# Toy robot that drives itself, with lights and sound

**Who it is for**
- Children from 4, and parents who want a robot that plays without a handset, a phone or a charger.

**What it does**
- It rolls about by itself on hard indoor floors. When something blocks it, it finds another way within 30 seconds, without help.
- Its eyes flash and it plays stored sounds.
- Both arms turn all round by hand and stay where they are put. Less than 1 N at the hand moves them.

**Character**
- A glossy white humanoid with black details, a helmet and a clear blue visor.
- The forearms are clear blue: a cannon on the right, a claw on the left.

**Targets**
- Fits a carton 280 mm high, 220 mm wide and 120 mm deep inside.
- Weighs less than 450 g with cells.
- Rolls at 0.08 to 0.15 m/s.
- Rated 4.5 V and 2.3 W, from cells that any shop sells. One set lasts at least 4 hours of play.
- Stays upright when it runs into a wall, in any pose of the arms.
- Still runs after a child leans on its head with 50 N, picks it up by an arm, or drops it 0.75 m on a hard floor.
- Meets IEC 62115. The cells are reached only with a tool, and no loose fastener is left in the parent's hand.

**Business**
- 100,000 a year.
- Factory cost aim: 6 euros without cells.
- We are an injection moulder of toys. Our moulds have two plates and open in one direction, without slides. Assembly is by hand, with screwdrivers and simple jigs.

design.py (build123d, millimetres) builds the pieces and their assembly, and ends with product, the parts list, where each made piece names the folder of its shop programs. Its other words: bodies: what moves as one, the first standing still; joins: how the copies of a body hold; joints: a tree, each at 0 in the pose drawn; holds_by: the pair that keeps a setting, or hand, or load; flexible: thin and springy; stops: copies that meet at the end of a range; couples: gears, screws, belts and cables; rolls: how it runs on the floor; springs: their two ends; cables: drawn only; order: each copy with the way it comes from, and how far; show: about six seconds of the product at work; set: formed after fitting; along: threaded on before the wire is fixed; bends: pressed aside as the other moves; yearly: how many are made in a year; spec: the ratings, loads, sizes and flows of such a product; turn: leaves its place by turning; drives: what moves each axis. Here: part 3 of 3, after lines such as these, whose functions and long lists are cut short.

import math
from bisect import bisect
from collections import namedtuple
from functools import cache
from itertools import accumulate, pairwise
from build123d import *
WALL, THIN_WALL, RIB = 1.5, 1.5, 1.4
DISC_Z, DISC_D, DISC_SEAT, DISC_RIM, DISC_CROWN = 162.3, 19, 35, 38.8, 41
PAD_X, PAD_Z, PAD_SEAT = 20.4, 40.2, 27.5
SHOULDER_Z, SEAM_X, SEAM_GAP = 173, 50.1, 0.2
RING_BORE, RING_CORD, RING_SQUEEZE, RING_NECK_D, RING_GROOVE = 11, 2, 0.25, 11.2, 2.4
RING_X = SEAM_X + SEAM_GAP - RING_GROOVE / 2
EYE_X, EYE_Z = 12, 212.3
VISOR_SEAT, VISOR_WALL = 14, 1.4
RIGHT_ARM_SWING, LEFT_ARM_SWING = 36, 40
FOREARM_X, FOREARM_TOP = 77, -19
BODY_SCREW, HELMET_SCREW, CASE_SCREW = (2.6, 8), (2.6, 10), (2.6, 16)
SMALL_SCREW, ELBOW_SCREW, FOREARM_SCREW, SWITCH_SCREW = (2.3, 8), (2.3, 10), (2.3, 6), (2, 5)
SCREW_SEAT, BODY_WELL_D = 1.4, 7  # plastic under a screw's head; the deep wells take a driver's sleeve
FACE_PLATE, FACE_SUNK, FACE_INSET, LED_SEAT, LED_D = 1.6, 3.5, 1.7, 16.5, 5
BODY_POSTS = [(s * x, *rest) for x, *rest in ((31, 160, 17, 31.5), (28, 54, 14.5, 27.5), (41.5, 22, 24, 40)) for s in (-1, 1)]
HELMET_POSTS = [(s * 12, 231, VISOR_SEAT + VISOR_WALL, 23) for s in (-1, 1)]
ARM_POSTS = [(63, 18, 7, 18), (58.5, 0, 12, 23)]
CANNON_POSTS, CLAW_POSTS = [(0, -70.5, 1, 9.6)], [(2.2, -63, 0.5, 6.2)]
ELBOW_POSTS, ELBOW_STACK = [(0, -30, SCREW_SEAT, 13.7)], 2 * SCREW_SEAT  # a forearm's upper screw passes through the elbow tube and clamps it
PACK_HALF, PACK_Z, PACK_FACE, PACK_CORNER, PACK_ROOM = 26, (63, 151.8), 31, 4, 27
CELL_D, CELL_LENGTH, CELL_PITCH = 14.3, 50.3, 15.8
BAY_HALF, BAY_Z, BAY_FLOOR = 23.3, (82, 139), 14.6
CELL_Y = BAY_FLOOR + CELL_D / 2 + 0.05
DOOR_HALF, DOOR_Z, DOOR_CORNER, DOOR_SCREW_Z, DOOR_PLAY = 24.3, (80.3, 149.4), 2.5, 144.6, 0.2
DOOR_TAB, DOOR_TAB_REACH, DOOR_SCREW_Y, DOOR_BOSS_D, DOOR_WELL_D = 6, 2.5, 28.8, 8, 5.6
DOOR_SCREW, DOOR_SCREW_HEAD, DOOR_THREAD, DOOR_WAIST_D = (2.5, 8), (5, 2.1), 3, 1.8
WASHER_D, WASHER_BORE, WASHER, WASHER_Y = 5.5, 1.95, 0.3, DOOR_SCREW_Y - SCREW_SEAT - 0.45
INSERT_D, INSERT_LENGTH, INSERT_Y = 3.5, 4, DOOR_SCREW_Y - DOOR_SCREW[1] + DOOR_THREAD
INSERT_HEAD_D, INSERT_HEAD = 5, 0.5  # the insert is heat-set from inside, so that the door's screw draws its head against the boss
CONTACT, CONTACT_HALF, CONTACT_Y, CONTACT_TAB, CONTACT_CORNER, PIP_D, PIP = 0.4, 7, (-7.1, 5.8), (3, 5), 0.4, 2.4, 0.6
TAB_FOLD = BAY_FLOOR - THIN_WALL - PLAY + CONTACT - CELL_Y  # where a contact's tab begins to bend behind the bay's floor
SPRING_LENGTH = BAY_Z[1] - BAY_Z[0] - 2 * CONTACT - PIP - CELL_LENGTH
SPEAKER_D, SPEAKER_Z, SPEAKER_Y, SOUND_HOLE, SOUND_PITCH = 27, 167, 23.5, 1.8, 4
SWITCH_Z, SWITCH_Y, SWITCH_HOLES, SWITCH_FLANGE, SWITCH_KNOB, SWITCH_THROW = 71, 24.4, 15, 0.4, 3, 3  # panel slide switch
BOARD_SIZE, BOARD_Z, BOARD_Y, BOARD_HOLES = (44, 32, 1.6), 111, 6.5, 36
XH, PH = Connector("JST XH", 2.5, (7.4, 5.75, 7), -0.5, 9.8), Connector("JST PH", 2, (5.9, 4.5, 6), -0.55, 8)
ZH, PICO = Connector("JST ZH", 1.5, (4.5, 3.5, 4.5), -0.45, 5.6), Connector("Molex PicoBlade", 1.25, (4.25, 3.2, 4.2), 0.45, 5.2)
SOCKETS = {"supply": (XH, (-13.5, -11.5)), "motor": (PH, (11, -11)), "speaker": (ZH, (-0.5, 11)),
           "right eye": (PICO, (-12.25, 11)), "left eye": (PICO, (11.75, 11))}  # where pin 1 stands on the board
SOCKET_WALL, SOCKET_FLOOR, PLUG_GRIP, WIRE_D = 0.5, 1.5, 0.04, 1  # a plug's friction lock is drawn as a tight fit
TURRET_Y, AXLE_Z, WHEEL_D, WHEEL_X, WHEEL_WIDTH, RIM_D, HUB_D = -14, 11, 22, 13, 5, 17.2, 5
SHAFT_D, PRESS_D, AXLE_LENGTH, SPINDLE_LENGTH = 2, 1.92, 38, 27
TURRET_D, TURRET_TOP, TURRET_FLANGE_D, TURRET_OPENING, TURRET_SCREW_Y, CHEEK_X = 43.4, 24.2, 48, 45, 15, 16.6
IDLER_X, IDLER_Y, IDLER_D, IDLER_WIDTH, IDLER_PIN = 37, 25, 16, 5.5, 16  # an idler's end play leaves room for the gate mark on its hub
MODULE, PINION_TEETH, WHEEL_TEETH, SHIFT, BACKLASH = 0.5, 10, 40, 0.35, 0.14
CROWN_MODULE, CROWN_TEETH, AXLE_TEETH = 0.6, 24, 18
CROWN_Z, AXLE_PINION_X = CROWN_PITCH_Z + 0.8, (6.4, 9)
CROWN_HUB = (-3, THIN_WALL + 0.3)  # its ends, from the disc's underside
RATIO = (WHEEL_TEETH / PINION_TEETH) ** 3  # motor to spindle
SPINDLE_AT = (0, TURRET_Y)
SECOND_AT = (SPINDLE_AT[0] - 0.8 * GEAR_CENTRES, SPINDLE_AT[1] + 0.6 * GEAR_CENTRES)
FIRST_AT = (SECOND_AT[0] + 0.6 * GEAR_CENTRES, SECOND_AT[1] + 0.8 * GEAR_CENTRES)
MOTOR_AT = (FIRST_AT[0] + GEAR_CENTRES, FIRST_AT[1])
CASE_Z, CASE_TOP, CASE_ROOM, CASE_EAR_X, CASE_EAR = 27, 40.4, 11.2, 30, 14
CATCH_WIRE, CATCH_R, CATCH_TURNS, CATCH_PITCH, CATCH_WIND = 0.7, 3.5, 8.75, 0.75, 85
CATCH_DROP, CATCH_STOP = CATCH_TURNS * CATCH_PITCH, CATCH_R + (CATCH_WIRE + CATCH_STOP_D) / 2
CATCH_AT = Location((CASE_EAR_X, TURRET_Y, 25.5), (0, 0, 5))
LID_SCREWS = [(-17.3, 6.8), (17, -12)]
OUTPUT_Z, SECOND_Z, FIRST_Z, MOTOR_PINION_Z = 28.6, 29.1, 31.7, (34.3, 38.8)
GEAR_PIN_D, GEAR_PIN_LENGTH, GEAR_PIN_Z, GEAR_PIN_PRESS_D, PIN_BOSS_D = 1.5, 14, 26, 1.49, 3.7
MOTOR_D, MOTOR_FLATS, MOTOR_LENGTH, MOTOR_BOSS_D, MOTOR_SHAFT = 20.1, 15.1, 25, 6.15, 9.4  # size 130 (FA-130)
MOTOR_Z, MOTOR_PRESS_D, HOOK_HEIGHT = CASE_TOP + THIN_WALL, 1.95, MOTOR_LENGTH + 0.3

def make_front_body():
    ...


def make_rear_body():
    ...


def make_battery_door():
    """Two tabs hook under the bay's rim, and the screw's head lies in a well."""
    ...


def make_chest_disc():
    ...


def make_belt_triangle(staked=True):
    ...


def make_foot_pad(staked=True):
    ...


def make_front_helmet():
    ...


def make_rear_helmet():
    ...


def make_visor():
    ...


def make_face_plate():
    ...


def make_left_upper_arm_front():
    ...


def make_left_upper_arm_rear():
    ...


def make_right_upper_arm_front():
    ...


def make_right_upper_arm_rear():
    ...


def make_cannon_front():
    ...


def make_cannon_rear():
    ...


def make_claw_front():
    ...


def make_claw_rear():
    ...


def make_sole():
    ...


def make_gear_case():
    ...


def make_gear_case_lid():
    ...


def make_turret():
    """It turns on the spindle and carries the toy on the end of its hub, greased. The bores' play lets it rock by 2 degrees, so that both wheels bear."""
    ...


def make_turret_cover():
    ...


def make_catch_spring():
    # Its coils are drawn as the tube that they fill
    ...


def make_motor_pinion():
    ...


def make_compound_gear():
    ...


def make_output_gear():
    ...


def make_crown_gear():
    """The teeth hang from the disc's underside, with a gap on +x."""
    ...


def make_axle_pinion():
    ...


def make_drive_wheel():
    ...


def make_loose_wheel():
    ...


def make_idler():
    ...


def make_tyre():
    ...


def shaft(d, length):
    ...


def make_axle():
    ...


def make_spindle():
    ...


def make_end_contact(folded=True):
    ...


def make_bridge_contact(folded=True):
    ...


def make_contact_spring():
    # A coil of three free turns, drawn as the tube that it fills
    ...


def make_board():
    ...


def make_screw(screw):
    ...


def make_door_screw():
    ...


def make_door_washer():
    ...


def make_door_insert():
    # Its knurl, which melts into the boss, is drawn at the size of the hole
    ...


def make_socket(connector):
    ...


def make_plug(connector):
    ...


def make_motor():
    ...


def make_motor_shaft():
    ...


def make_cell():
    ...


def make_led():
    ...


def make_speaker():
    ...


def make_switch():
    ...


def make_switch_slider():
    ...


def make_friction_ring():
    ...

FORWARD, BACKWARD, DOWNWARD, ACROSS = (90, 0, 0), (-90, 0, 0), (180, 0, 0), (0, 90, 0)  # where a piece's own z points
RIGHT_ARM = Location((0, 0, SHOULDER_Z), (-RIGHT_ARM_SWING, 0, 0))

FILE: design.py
LEFT_ARM = Location((0, 0, SHOULDER_Z), (-LEFT_ARM_SWING, 0, 0))
CANNON_AT, CLAW_AT = RIGHT_ARM * Pos(-FOREARM_X, 0, 0), LEFT_ARM * Pos(FOREARM_X, 0, 0)
TURRET_AT = Pos(*SPINDLE_AT, AXLE_Z)
BOARD_TOP = BOARD_Y - BOARD_SIZE[2]
LED_Y = 1 - LED_SEAT


def meshed(turn, pinion_at, wheel_at):
    """The angle at which a wheel's gap takes the tooth of a pinion that stands at turn."""
    line = math.degrees(math.atan2(wheel_at[1] - pinion_at[1], wheel_at[0] - pinion_at[0]))
    return line + 180 - 180 / WHEEL_TEETH - (turn - line) * PINION_TEETH / WHEEL_TEETH


FIRST_TURN = meshed(0, MOTOR_AT, FIRST_AT)
SECOND_TURN = meshed(FIRST_TURN, FIRST_AT, SECOND_AT)
OUTPUT_TURN = meshed(SECOND_TURN, SECOND_AT, SPINDLE_AT)


def screw_seats(posts, hand=1, stack=0):
    return [Location((hand * x, stack - depth + SCREW_SEAT, z), BACKWARD) for x, z, depth, _ in posts]


def socket_at(name):
    connector, (x, z) = SOCKETS[name]
    return Location((x + connector.pitch / 2, BOARD_TOP, BOARD_Z + z), FORWARD)


if __name__ == "__main__":
    body_screw, helmet_screw, small_screw, forearm_screw, switch_screw = map(make_screw, (BODY_SCREW, HELMET_SCREW, SMALL_SCREW, FOREARM_SCREW, SWITCH_SCREW))
    case_screw, elbow_screw, eye_socket, eye_plug = make_screw(CASE_SCREW), make_screw(ELBOW_SCREW), make_socket(PICO), make_plug(PICO)
    foot_pad, compound_gear, tyre, idler, cell, led = make_foot_pad(), make_compound_gear(), make_tyre(), make_idler(), make_cell(), make_led()
    end_contact, bridge_contact, spring, friction_ring = make_end_contact(), make_bridge_contact(), make_contact_spring(), make_friction_ring()
    gear_pin, idler_pin = shaft(GEAR_PIN_D, GEAR_PIN_LENGTH), shaft(SHAFT_D, IDLER_PIN)
    bay_low, bay_high, upside_down = BAY_Z[0] + CONTACT, BAY_Z[1] - CONTACT, (0, 180, 0)
    assembly = Compound(children=[
        Location() * make_front_body(),  # Front body-1
        Location() * make_rear_body(),  # Rear body-1
        Location() * make_battery_door(),  # Battery door-1
        Location((0, -DISC_SEAT, DISC_Z), FORWARD) * make_chest_disc(),  # Chest disc-1
        Location() * make_belt_triangle(),  # Belt triangle-1
        *[Location((x, 0, PAD_Z)) * foot_pad for x in (-PAD_X, PAD_X)],  # Foot pad
        *[seat * body_screw for seat in screw_seats(BODY_POSTS)],  # Body screw
        Location((0, DOOR_SCREW_Y, DOOR_SCREW_Z), BACKWARD) * make_door_screw(),  # Door screw-1
        Location((0, WASHER_Y, DOOR_SCREW_Z), BACKWARD) * make_door_washer(),  # Door washer-1
        Location((0, INSERT_Y, DOOR_SCREW_Z), BACKWARD) * make_door_insert(),  # Door insert-1
        Location() * make_front_helmet(),  # Front helmet-1
        Location() * make_rear_helmet(),  # Rear helmet-1
        Location() * make_visor(),  # Visor-1
        Location() * make_face_plate(),  # Face plate-1

        *[Location((x, LED_Y, EYE_Z), FORWARD) * led for x in (-EYE_X, EYE_X)],  # Eye LED
        *[seat * helmet_screw for seat in screw_seats(HELMET_POSTS, stack=VISOR_WALL + FACE_PLATE)],  # Helmet screw
        RIGHT_ARM * make_right_upper_arm_front(),  # Right upper arm front-1
        RIGHT_ARM * make_right_upper_arm_rear(),  # Right upper arm rear-1
        LEFT_ARM * make_left_upper_arm_front(),  # Left upper arm front-1
        LEFT_ARM * make_left_upper_arm_rear(),  # Left upper arm rear-1
        CANNON_AT * make_cannon_front(),  # Cannon front-1
        CANNON_AT * make_cannon_rear(),  # Cannon rear-1
        CLAW_AT * make_claw_front(),  # Claw front-1
        CLAW_AT * make_claw_rear(),  # Claw rear-1
        *[arm * seat * small_screw for arm, hand in ((RIGHT_ARM, -1), (LEFT_ARM, 1)) for seat in screw_seats(ARM_POSTS, hand)],  # Arm screw
        *[at * seat * forearm_screw for at, posts in ((CANNON_AT, CANNON_POSTS), (CLAW_AT, CLAW_POSTS)) for seat in screw_seats(posts)],  # Forearm screw
        *[at * seat * elbow_screw for at in (CANNON_AT, CLAW_AT) for seat in screw_seats(ELBOW_POSTS, stack=ELBOW_STACK)],  # Elbow screw
        *[Location((x, 0, SHOULDER_Z), ACROSS) * friction_ring for x in (-RING_X, RING_X)],  # Friction ring
        Location() * make_sole(),  # Sole-1
        *[Location((x, IDLER_Y, IDLER_D / 2), ACROSS) * idler for x in (-IDLER_X, IDLER_X)],  # Idler
        *[Location((x - IDLER_PIN / 2, IDLER_Y, IDLER_D / 2), ACROSS) * idler_pin for x in (-IDLER_X, IDLER_X)],  # Idler pin
        Location() * make_gear_case(),  # Gear case-1
        Location() * make_gear_case_lid(),  # Gear case lid-1
        *[Location((*at, MOTOR_Z)) * small_screw for at in LID_SCREWS],  # Lid screw
        *[Location((x, TURRET_Y, CASE_Z + THIN_WALL)) * case_screw for x in (-CASE_EAR_X, CASE_EAR_X)],  # Case screw
        CATCH_AT * make_catch_spring(),  # Catch spring-1
        Location((*MOTOR_AT, MOTOR_Z), DOWNWARD) * make_motor(),  # Motor-1
        Location((*MOTOR_AT, MOTOR_Z), DOWNWARD) * make_motor_shaft(),  # Motor shaft-1
        Location((*MOTOR_AT, MOTOR_PINION_Z[0])) * make_motor_pinion(),  # Motor pinion-1
        *[Location((*at, GEAR_PIN_Z)) * gear_pin for at in (FIRST_AT, SECOND_AT)],  # Gear pin
        Location((*FIRST_AT, FIRST_Z), (0, 0, FIRST_TURN)) * compound_gear,  # Compound gear-1
        Location((*SECOND_AT, SECOND_Z), (0, 0, SECOND_TURN)) * compound_gear,  # Compound gear-2
        Location((*SPINDLE_AT, OUTPUT_Z), (0, 0, OUTPUT_TURN)) * make_output_gear(),  # Output gear-1
        Location((*SPINDLE_AT, CROWN_Z + CROWN_HUB[0])) * make_spindle(),  # Spindle-1
        Location((*SPINDLE_AT, CROWN_Z)) * make_crown_gear(),  # Crown gear-1
        TURRET_AT * make_turret(),  # Turret-1
        TURRET_AT * make_turret_cover(),  # Turret cover-1
        *[TURRET_AT * Location((0, y, -1 - SCREW_SEAT), DOWNWARD) * small_screw for y in (-TURRET_SCREW_Y, TURRET_SCREW_Y)],  # Turret screw
        TURRET_AT * Location((-AXLE_LENGTH / 2, 0, 0), ACROSS) * make_axle(),  # Axle-1
        TURRET_AT * Location((AXLE_PINION_X[0], 0, 0), ACROSS) * make_axle_pinion(),  # Axle pinion-1
        TURRET_AT * Location((WHEEL_X, 0, 0), ACROSS) * make_drive_wheel(),  # Drive wheel-1
        TURRET_AT * Location((-WHEEL_X, 0, 0), (0, -90, 0)) * make_loose_wheel(),  # Loose wheel-1
        *[TURRET_AT * Location((x, 0, 0), ACROSS) * tyre for x in (WHEEL_X, -WHEEL_X)],  # Tyre
        Location((-CELL_PITCH, CELL_Y, BAY_Z[0])) * end_contact,  # End contact-1
        Location((CELL_PITCH, CELL_Y, BAY_Z[1]), upside_down) * end_contact,  # End contact-2
        Location((-CELL_PITCH / 2, CELL_Y, BAY_Z[1]), upside_down) * bridge_contact,  # Bridge contact-1
        Location((CELL_PITCH / 2, CELL_Y, BAY_Z[0])) * bridge_contact,  # Bridge contact-2
        Location((-CELL_PITCH, CELL_Y, bay_low)) * spring,  # Contact spring-1
        Location((0, CELL_Y, bay_high), upside_down) * spring,  # Contact spring-2
        Location((CELL_PITCH, CELL_Y, bay_low)) * spring,  # Contact spring-3
        Location((-CELL_PITCH, CELL_Y, bay_low + SPRING_LENGTH)) * cell,  # Cell-1
        Location((0, CELL_Y, bay_high - SPRING_LENGTH), upside_down) * cell,  # Cell-2
        Location((CELL_PITCH, CELL_Y, bay_low + SPRING_LENGTH)) * cell,  # Cell-3
        Location((0, BOARD_Y, BOARD_Z), FORWARD) * make_board(),  # Board-1
        *[Location((x, BOARD_TOP, BOARD_Z), FORWARD) * small_screw for x in (-BOARD_HOLES / 2, BOARD_HOLES / 2)],  # Board screw
        socket_at("supply") * make_socket(XH),  # Supply socket-1
        socket_at("supply") * make_plug(XH),  # Supply plug-1
        socket_at("motor") * make_socket(PH),  # Motor socket-1
        socket_at("motor") * make_plug(PH),  # Motor plug-1
        socket_at("speaker") * make_socket(ZH),  # Speaker socket-1
        socket_at("speaker") * make_plug(ZH),  # Speaker plug-1
        *[socket_at(name) * eye_socket for name in ("right eye", "left eye")],  # Eye socket
        *[socket_at(name) * eye_plug for name in ("right eye", "left eye")],  # Eye plug
        Location((0, SPEAKER_Y, SPEAKER_Z), FORWARD) * make_speaker(),  # Speaker-1
        Location((0, SWITCH_Y, SWITCH_Z), FORWARD) * make_switch(),  # Switch-1
        Location((SWITCH_THROW / 2, SWITCH_Y, SWITCH_Z), FORWARD) * make_switch_slider(),  # Switch slider-1
        *[Location((x, SWITCH_Y - SWITCH_FLANGE, SWITCH_Z), FORWARD) * switch_screw for x in (-SWITCH_HOLES / 2, SWITCH_HOLES / 2)],  # Switch screw
    ])


def copies(name, *numbers):
    return [f"{name}-{n}" for n in numbers or (1,)]


def made(material, finish, *names):
    return {name: {"folder": name.lower().replace(" ", "_"), "material": material, "finish": finish} for name in names}


def tapping(screw, *names):
    return {name: {"bought": "TAPPING {}x{}".format(*screw)} for name in names}


def put(what, way=None, travel=40):
    return {"put": what if isinstance(what, list) else [what], **({"from": list(way), "travel": travel} if way else {})}


def arm_steps(name, forearm, swing, hand, number):
    back = (0, math.cos(math.radians(swing)), -math.sin(math.radians(swing)))
    return [put(f"{name} upper arm front-1"), put(f"{name} upper arm rear-1", back), put(copies("Arm screw", 2 * number - 1, 2 * number), back, 50),
            put(f"{forearm} front-1", [-v for v in back]), put(f"{forearm} rear-1", back), put([f"Elbow screw-{number}", f"Forearm screw-{number}"], back),
            put(f"Friction ring-{number}", (-hand, 0, 0), 15)]


def socket(name, pin):
    """Where a lead ends in its plug on the board, and a point straight out from it."""
    connector, (x, z) = SOCKETS[name]
    return [(x + connector.pitch * (pin - 1), BOARD_TOP - connector.mated - out, BOARD_Z + z) for out in (-2, 1)]


def lead(colour, *points):
    points = [Vector(p) for p in points]
    ways = [points[1] - points[0], *((b - a).normalized() + (c - b).normalized() for a, b, c in zip(points, points[1:], points[2:])), points[-1] - points[-2]]
    return {"d": WIRE_D, "finish": f"{colour} plastic", "through": [["frame", list(p), list(way.normalized())] for p, way in zip(points, ways)]}


def eye_lead(colour, name, hand, pin):
    start, end, x = socket(name, pin), hand * EYE_X + (pin - 1.5) * 2.5, hand * 4 + (pin - 1.5) * 2
    return lead(colour, *start, (start[0][0], -9, 132), (x, -2, 170), (x, 0, 197), ((x + end) / 2, 6, 206), (end, 2, EYE_Z), (end, LED_Y + 4, EYE_Z))


ABOVE, BELOW, AHEAD, BEHIND, LEFT, RIGHT = (0, 0, 1), (0, 0, -1), (0, -1, 0), (0, 1, 0), (1, 0, 0), (-1, 0, 0)
TAB_Y, TAB_Z = CELL_Y + TAB_FOLD - 2 * CONTACT, (BAY_Z[0] + 2.3, BAY_Z[1] - 2.3)
TAG_Y, TAG_Z = SWITCH_Y - 8.4, MOTOR_Z + MOTOR_LENGTH + 2
MOTOR_NAME = "DC motor 130 with knurled shaft, 3-6 V, 17 ohm winding, 5000 rpm at 4.5 V, 0.27 A at stall"
SWITCH_NAME = "panel slide switch, 15 mm screw centres, 2 A 30 V"
CONNECTORS = {"Supply": XH, "Motor": PH, "Speaker": ZH, "Eye": PICO}
PLUGGED = [(f"{name} socket-{n}", f"{name} plug-{n}") for name, n in (("Supply", 1), ("Motor", 1), ("Speaker", 1), ("Eye", 1), ("Eye", 2))]
WHITE, BLACK, BLUE = "#f3eff1 plastic", "#0b0b0c plastic", "#0c6ee6 clear plastic"

product = {
    "name": "T13 toy robot with lights and sound",
    "yearly": 100000,
    "pieces": {
        **made("ABS", WHITE, "Front body", "Rear body", "Battery door", "Front helmet", "Rear helmet", "Face plate", "Right upper arm front", "Right upper arm rear",
               "Left upper arm front", "Left upper arm rear", "Sole", "Turret", "Turret cover"),
        **made("ABS", BLACK, "Chest disc"),
        **{name: {**piece, "set": True} for name, piece in made("ABS", BLACK, "Belt triangle", "Foot pad").items()},
        **made("ABS", BLUE, "Visor", "Cannon front", "Cannon rear", "Claw front", "Claw rear"),  # the clear grade of ABS, MABS
        **made("acetal (POM)", "white plastic", "Gear case", "Gear case lid", "Motor pinion", "Compound gear", "Output gear", "Crown gear", "Axle pinion"),
        **made("PP", BLACK, "Drive wheel", "Loose wheel", "Idler"),
        **made("TPE", "black rubber", "Tyre"),
        **made("cold-heading steel C10C", "nickel", "Axle", "Spindle"),
        **{name: {**piece, "set": True} for name, piece in made("brass C260", "nickel", "End contact", "Bridge contact").items()},
        **made("spring steel", "nickel", "Contact spring"),
        **{name: {**piece, "flexible": True} for name, piece in made("stainless spring steel 301", "steel", "Catch spring").items()},
        **made("FR4", "green", "Board"),
        **tapping(BODY_SCREW, "Body screw"),
        **tapping(CASE_SCREW, "Case screw"),
        **tapping(ELBOW_SCREW, "Elbow screw"),
        **tapping(HELMET_SCREW, "Helmet screw"),
        **tapping(SMALL_SCREW, "Arm screw", "Turret screw", "Lid screw", "Board screw"),
        **tapping(FOREARM_SCREW, "Forearm screw"),
        **tapping(SWITCH_SCREW, "Switch screw"),
        "Door screw": {"bought": "captive pan head screw M{}x{}, waisted to DIN 7964".format(*DOOR_SCREW), "finish": "nickel", "material": "steel", "grams": 0.45,
                       "threads": [{"male": True, "d": DOOR_SCREW[0], "pitch": 0.45, "from": [0, 0, DOOR_THREAD - DOOR_SCREW[1]], "to": [0, 0, -DOOR_SCREW[1]]}]},
        "Door washer": {"bought": f"retaining washer for M{DOOR_SCREW[0]} captive screws", "finish": "steel", "material": "stainless spring steel 301", "flexible": True},
        "Door insert": {"bought": f"headed heat-set insert M{DOOR_SCREW[0]}x{INSERT_LENGTH}, knurled", "finish": "brass", "material": "brass C360",
                        "threads": [{"male": False, "d": DOOR_SCREW[0], "pitch": 0.45, "from": [0, 0, 0], "to": [0, 0, -INSERT_LENGTH - INSERT_HEAD]}]},
        **{f"{name} {part}": {"bought": f"{connector.family} {part}, 2 pins", "finish": "white plastic", "material": "PA6"}
           for name, connector in CONNECTORS.items() for part in ("socket", "plug")},
        "Gear pin": {"bought": f"ISO2338 {GEAR_PIN_D}x{GEAR_PIN_LENGTH}"},
        "Idler pin": {"bought": f"ISO2338 {SHAFT_D}x{IDLER_PIN}"},
        "Friction ring": {"bought": f"ORING {RING_BORE}x{RING_CORD}", "material": "rubber NBR"},
        "Cell": {"bought": "CELL AA", "grams": 23},
        "Eye LED": {"bought": "LED 5", "finish": "clear"},
        "Motor": {"bought": MOTOR_NAME, "finish": "zinc steel", "material": "steel", "grams": 15},
        "Motor shaft": {"bought": MOTOR_NAME, "finish": "steel", "material": "steel", "grams": 0.8},
        "Speaker": {"bought": "speaker 27 mm, 8 ohm 0.5 W", "finish": "zinc steel", "material": "steel", "grams": 5},
        "Switch": {"bought": SWITCH_NAME, "finish": "nickel", "material": "steel", "grams": 0.8},
        "Switch slider": {"bought": SWITCH_NAME, "finish": "black plastic", "material": "PA6", "grams": 0.1},
    },
    "bodies": {
        "frame": ["Rear body-1"],
        "right arm": ["Right upper arm front-1", "Right upper arm rear-1", "Cannon front-1", "Cannon rear-1", *copies("Arm screw", 1, 2), "Elbow screw-1", "Forearm screw-1"],
        "left arm": ["Left upper arm front-1", "Left upper arm rear-1", "Claw front-1", "Claw rear-1", *copies("Arm screw", 3, 4), "Elbow screw-2", "Forearm screw-2"],
        "turret": ["Turret-1", "Turret cover-1", *copies("Turret screw", 1, 2)],
        "axle": ["Axle-1", "Axle pinion-1", "Drive wheel-1", "Tyre-1"],
        "loose wheel": ["Loose wheel-1", "Tyre-2"],
        "spindle": ["Spindle-1", "Crown gear-1", "Output gear-1"],
        "second gear": ["Compound gear-2"],
        "first gear": ["Compound gear-1"],
        "rotor": ["Motor shaft-1", "Motor pinion-1"],
        "right idler": ["Idler-1"],
        "left idler": ["Idler-2"],
        "slider": ["Switch slider-1"],
    },
    "joins": [
        ["Chest disc-1", "Front body-1", "glue"], ["Speaker-1", "Rear body-1", "glue"],
        *([trim, "Front body-1", "stake"] for trim in ("Belt triangle-1", "Foot pad-1", "Foot pad-2")),
        *([led, "Face plate-1", "glue"] for led in copies("Eye LED", 1, 2)),
        ["Door insert-1", "Rear body-1", "press"], *([pin, "Gear case-1", "press"] for pin in copies("Gear pin", 1, 2)),
        *([header, "Board-1", "solder"] for header, _ in PLUGGED), *([plug, header, "press"] for header, plug in PLUGGED),
        ["Motor-1", "Gear case lid-1", "snap"], ["Motor pinion-1", "Motor shaft-1", "press"],
        ["Output gear-1", "Spindle-1", "press"], ["Crown gear-1", "Spindle-1", "press"],
        ["Axle pinion-1", "Axle-1", "press"], ["Drive wheel-1", "Axle-1", "press"],
        ["Tyre-1", "Drive wheel-1", "press"], ["Tyre-2", "Loose wheel-1", "press"],
        *([contact, "Rear body-1", "stake"] for contact in copies("End contact", 1, 2) + copies("Bridge contact", 1, 2)),  # their tabs are folded over, not peened
        ["Contact spring-1", "End contact-1", "solder"], ["Contact spring-2", "Bridge contact-1", "solder"], ["Contact spring-3", "Bridge contact-2", "solder"],
    ],
    "joints": [
        {"name": "right shoulder", "type": "hinge", "on": "frame", "moves": "right arm", "at": [-SEAM_X, 0, SHOULDER_Z], "axis": [-1, 0, 0],
         "holds_by": ["Friction ring-1", "Right upper arm front-1"]},
        {"name": "left shoulder", "type": "hinge", "on": "frame", "moves": "left arm", "at": [SEAM_X, 0, SHOULDER_Z], "axis": [-1, 0, 0],
         "holds_by": ["Friction ring-2", "Left upper arm front-1"]},
        {"name": "spindle", "type": "hinge", "on": "frame", "moves": "spindle", "at": [*SPINDLE_AT, CASE_Z], "axis": [0, 0, -1]},
        {"name": "turret", "type": "hinge", "on": "spindle", "moves": "turret", "at": [*SPINDLE_AT, TURRET_TOP], "axis": [0, 0, 1]},
        {"name": "drive axle", "type": "hinge", "on": "turret", "moves": "axle", "at": [*SPINDLE_AT, AXLE_Z], "axis": [1, 0, 0]},
        {"name": "loose wheel", "type": "hinge", "on": "turret", "moves": "loose wheel", "at": [-WHEEL_X, TURRET_Y, AXLE_Z], "axis": [1, 0, 0]},
        {"name": "second gear", "type": "hinge", "on": "frame", "moves": "second gear", "at": [*SECOND_AT, SECOND_Z], "axis": [0, 0, 1]},
        {"name": "first gear", "type": "hinge", "on": "frame", "moves": "first gear", "at": [*FIRST_AT, FIRST_Z], "axis": [0, 0, 1]},
        {"name": "rotor", "type": "hinge", "on": "frame", "moves": "rotor", "at": [*MOTOR_AT, MOTOR_Z], "axis": [0, 0, 1]},
        {"name": "right idler", "type": "hinge", "on": "frame", "moves": "right idler", "at": [-IDLER_X, IDLER_Y, IDLER_D / 2], "axis": [1, 0, 0]},
        {"name": "left idler", "type": "hinge", "on": "frame", "moves": "left idler", "at": [IDLER_X, IDLER_Y, IDLER_D / 2], "axis": [1, 0, 0]},
        {"name": "switch", "type": "slide", "on": "frame", "moves": "slider", "at": [0, SWITCH_Y, SWITCH_Z], "axis": [1, 0, 0], "range": [-SWITCH_THROW, 0],
         "holds_by": ["Switch-1", "Switch slider-1"]},
    ],
    "springs": [{"copy": f"Contact spring-{n}", "from": ["frame", [x, CELL_Y, z + way * CONTACT]], "to": ["frame", [x, CELL_Y, z + way * (CONTACT + SPRING_LENGTH)]]}
                for n, x, z, way in ((1, -CELL_PITCH, BAY_Z[0], 1), (2, 0, BAY_Z[1], -1), (3, CELL_PITCH, BAY_Z[0], 1))]
    + [{"copy": "Catch spring-1", "from": ["frame", list((CATCH_AT * Pos(-CATCH_R, CATCH_STOP, -CATCH_DROP)).position)],
        "to": ["frame", list((CATCH_AT * Pos(-CATCH_STOP, CATCH_R)).position)]}],
    "bends": [["Catch spring-1", "Turret-1"]],
    "stops": [{"joint": "switch", "at": end, "between": ["Switch slider-1", "Switch-1"]} for end in (-SWITCH_THROW, 0)],
    # Crown gear, pinion and turret are a differential: a push of 1 N at the drive wheel swings the turret clockwise with 28 mN m. Rolling takes 0.11 N,
    # and a lug holds 0.18 N (5 mN m) against the catch spring, so the toy runs straight. A start presses the leg back, with 0.21 N at most,
    # and the leg sets the turret straight again. When the toy is blocked the lug slips off the leg's tip after 75 degrees, before the push can lean the toy
    # (0.21 N x 140 mm is 30 N mm, against 50 that right it). The turret then runs free to the second lug, and the toy backs away.
    "couples": [
        {"follows": "turret", "drive": "drive axle", "ratio": AXLE_TEETH / CROWN_TEETH, "between": ["Axle pinion-1", "Crown gear-1"]},
        {"follows": "second gear", "drive": "spindle", "ratio": WHEEL_TEETH / PINION_TEETH, "between": ["Compound gear-2", "Output gear-1"]},
        {"follows": "first gear", "drive": "second gear", "ratio": -WHEEL_TEETH / PINION_TEETH, "between": ["Compound gear-1", "Compound gear-2"]},
        {"follows": "rotor", "drive": "first gear", "ratio": -WHEEL_TEETH / PINION_TEETH, "between": ["Motor pinion-1", "Compound gear-1"]},
    ],
    # 0.5 mN m at 3600 rpm and 1.8 mN m at stall, through 64 : 1 at 65%. Rolling takes a fifth of the rated torque: 4700 rpm, 48 : 1 to the axle, 0.11 m/s.
    "drives": [{"joint": "spindle", "by": ["Motor-1", "Motor shaft-1"], "rated": 0.02, "peak": 0.075, "speed": 4700 * 6 / RATIO}],
    "rolls": {"along": [0, -1, 0], "driven_by": "drive axle",
              "wheels": [["drive axle", "Tyre-1"], ["loose wheel", "Tyre-2"], ["right idler", "Idler-1"], ["left idler", "Idler-2"]]},
    # One rail: 4.5 V from three AA cells, 0.25 A running and 0.6 A at most, through the slide switch (which stops everything), socket J1, MOSFET Q3 against reversed
    # cells, and a 0.75 A resettable fuse against shorts. The motor's winding holds a stall to 0.27 A and 1.2 W, which it bears for good (about 40 K).
    # Motor: MOSFET Q1 with a flyback diode, socket J2. Speaker: MOSFET Q2, socket J3. Eyes: two pins of the voice chip through resistors, sockets D2 and D3.
    # There are no brakes, encoders or sensors. All leads are 26 AWG, crimped in their plugs and soldered at their far ends.
    "cables": [
        lead("red", (CELL_PITCH, TAB_Y, TAB_Z[1]), (CELL_PITCH, TAB_Y - 5, TAB_Z[1]), (20, -2, 130), (22, -4, 110), (20, -2, 92), (7, 2, 78),
             (3, TAG_Y - 5, SWITCH_Z), (3, TAG_Y, SWITCH_Z)),
        lead("red", *socket("supply", 1), (-13, -9, 92), (-6, -1, 78), (0, TAG_Y - 6, SWITCH_Z), (0, TAG_Y, SWITCH_Z)),
        lead("black", *socket("supply", 2), (-11, -12, 94), (-CELL_PITCH, -7, 85), (-CELL_PITCH, TAB_Y - 7, TAB_Z[0]), (-CELL_PITCH, TAB_Y, TAB_Z[0])),
        *(lead(colour, *socket("motor", pin), (MOTOR_AT[0] + dx / 2, -9, 91), (MOTOR_AT[0] + dx, MOTOR_AT[1], TAG_Z + 6), (MOTOR_AT[0] + dx, MOTOR_AT[1], TAG_Z))
          for colour, pin, dx in (("red", 1, -7.5), ("blue", 2, 7.5))),
        *(lead("yellow", *socket("speaker", pin), (x, -9, 132), (x, 0, 152), (x, SPEAKER_Y - 9, SPEAKER_Z - 10), (x, SPEAKER_Y - 3.6, SPEAKER_Z - 10)) for pin, x in ((1, -2), (2, 2))),
        *(eye_lead(colour, name, hand, pin) for name, hand in (("right eye", -1), ("left eye", 1)) for colour, pin in (("blue", 1), ("red", 2))),
    ],
    "order": [
        {"group": "spindle", "steps": [put("Spindle-1"), put("Output gear-1", ABOVE, 20)]},
        {"group": "motor", "steps": [put("Gear case lid-1"), put(["Motor-1", "Motor shaft-1"], ABOVE, 45), put("Motor pinion-1", BELOW, 15)]},
        {"group": "drive wheel", "steps": [put("Drive wheel-1"), put("Tyre-1", LEFT, 15)]},
        {"group": "loose wheel", "steps": [put("Loose wheel-1"), put("Tyre-2", RIGHT, 15)]},
        {"group": "axle", "steps": [put("Axle-1"), put("Axle pinion-1", LEFT, 20), put("@drive wheel", LEFT, 20), put("@loose wheel", RIGHT, 20)]},
        {"group": "drive", "steps": [
            put("Gear case-1"), put(copies("Gear pin", 1, 2), ABOVE, 25), put("@spindle", ABOVE, 30), put("Compound gear-2", ABOVE, 20), put("Compound gear-1", ABOVE, 20),
            put("@motor", ABOVE, 20), put(copies("Lid screw", 1, 2), ABOVE), put("Catch spring-1", BELOW, 20), put("Turret-1", BELOW, 20),
            put("Crown gear-1", BELOW, 20), put("@axle", BELOW, 20), put("Turret cover-1", BELOW, 20), put(copies("Turret screw", 1, 2), BELOW, 25)]},
        {"group": "chassis", "steps": [put("Sole-1"), put(copies("Idler", 1, 2), ABOVE, 30), put("Idler pin-1", RIGHT, 25), put("Idler pin-2", LEFT, 25),
                                       put("@drive", ABOVE), put(copies("Case screw", 1, 2), ABOVE, 55)]},
        {"group": "board", "steps": [put("Board-1"), put([header for header, _ in PLUGGED], AHEAD, 15)]},
        {"group": "face", "steps": [put("Face plate-1"), put(copies("Eye LED", 1, 2), BEHIND, 15)]},
        {"group": "head", "steps": [put("Front helmet-1"), put("Visor-1", BEHIND), put("@face", BEHIND), put("Rear helmet-1", BEHIND), put(copies("Helmet screw", 1, 2), BEHIND, 55)]},
        {"group": "right arm", "steps": arm_steps("Right", "Cannon", RIGHT_ARM_SWING, -1, 1)},
        {"group": "left arm", "steps": arm_steps("Left", "Claw", LEFT_ARM_SWING, 1, 2)},
        {"group": "front", "steps": [put("Front body-1"), put("Chest disc-1", BEHIND, 50), put(["Belt triangle-1", *copies("Foot pad", 1, 2)], AHEAD)]},
        {"group": "minus contact", "steps": [put("End contact-1"), put("Contact spring-1", ABOVE, 10)]},
        {"group": "upper bridge", "steps": [put("Bridge contact-1"), put("Contact spring-2", BELOW, 10)]},
        {"group": "lower bridge", "steps": [put("Bridge contact-2"), put("Contact spring-3", ABOVE, 10)]},
        put("Rear body-1"), put("Door insert-1", AHEAD, 55),
        put("@minus contact", BEHIND), put("@upper bridge", BEHIND), put("@lower bridge", BEHIND), put("End contact-2", BEHIND),
        put("Speaker-1", AHEAD, 55), put(["Switch-1", "Switch slider-1"], AHEAD, 60), put(copies("Switch screw", 1, 2), AHEAD, 60),
        put("@board", AHEAD), put(copies("Board screw", 1, 2), AHEAD),
        put("@chassis", AHEAD, 75), put("@head", AHEAD, 60), put([plug for _, plug in PLUGGED], AHEAD, 20),
        put("@right arm", AHEAD, 60), put("@left arm", AHEAD, 60), put("@front", AHEAD, 80),
        put(copies("Body screw", *range(1, 7)), BEHIND, 80), put(copies("Cell", 1, 2, 3), BEHIND), put("Door washer-1", BEHIND, 20),
        {"put": ["Battery door-1"], "turn": {"at": [0, PACK_FACE, DOOR_Z[0]], "axis": [-1, 0, 0], "angle": 15}, "path": [[0, 1.1, 4], [0, 30, 0]]},
        put("Door screw-1", BEHIND, 25),
    ],
    "show": [
        {"light": True, "seconds": 0.3},
        {"move": {"spindle": 540, "drive axle": 720}, "seconds": 1.3},
        {"move": {"right shoulder": 55, "left shoulder": -40}, "seconds": 1},  # the arms are posed by hand
        {"move": {"spindle": 900}, "seconds": 1},
        {"move": {"spindle": 1440, "drive axle": 1440, "left shoulder": 140}, "seconds": 1.3},
        {"move": {"right shoulder": 0, "left shoulder": 0}, "seconds": 1.2},
    ],
    "spec": {"size": [None, None, 250], "grams": 345, "volts": 4.5, "watts": 2.3},  # the mass is an estimate for this size, with cells
}
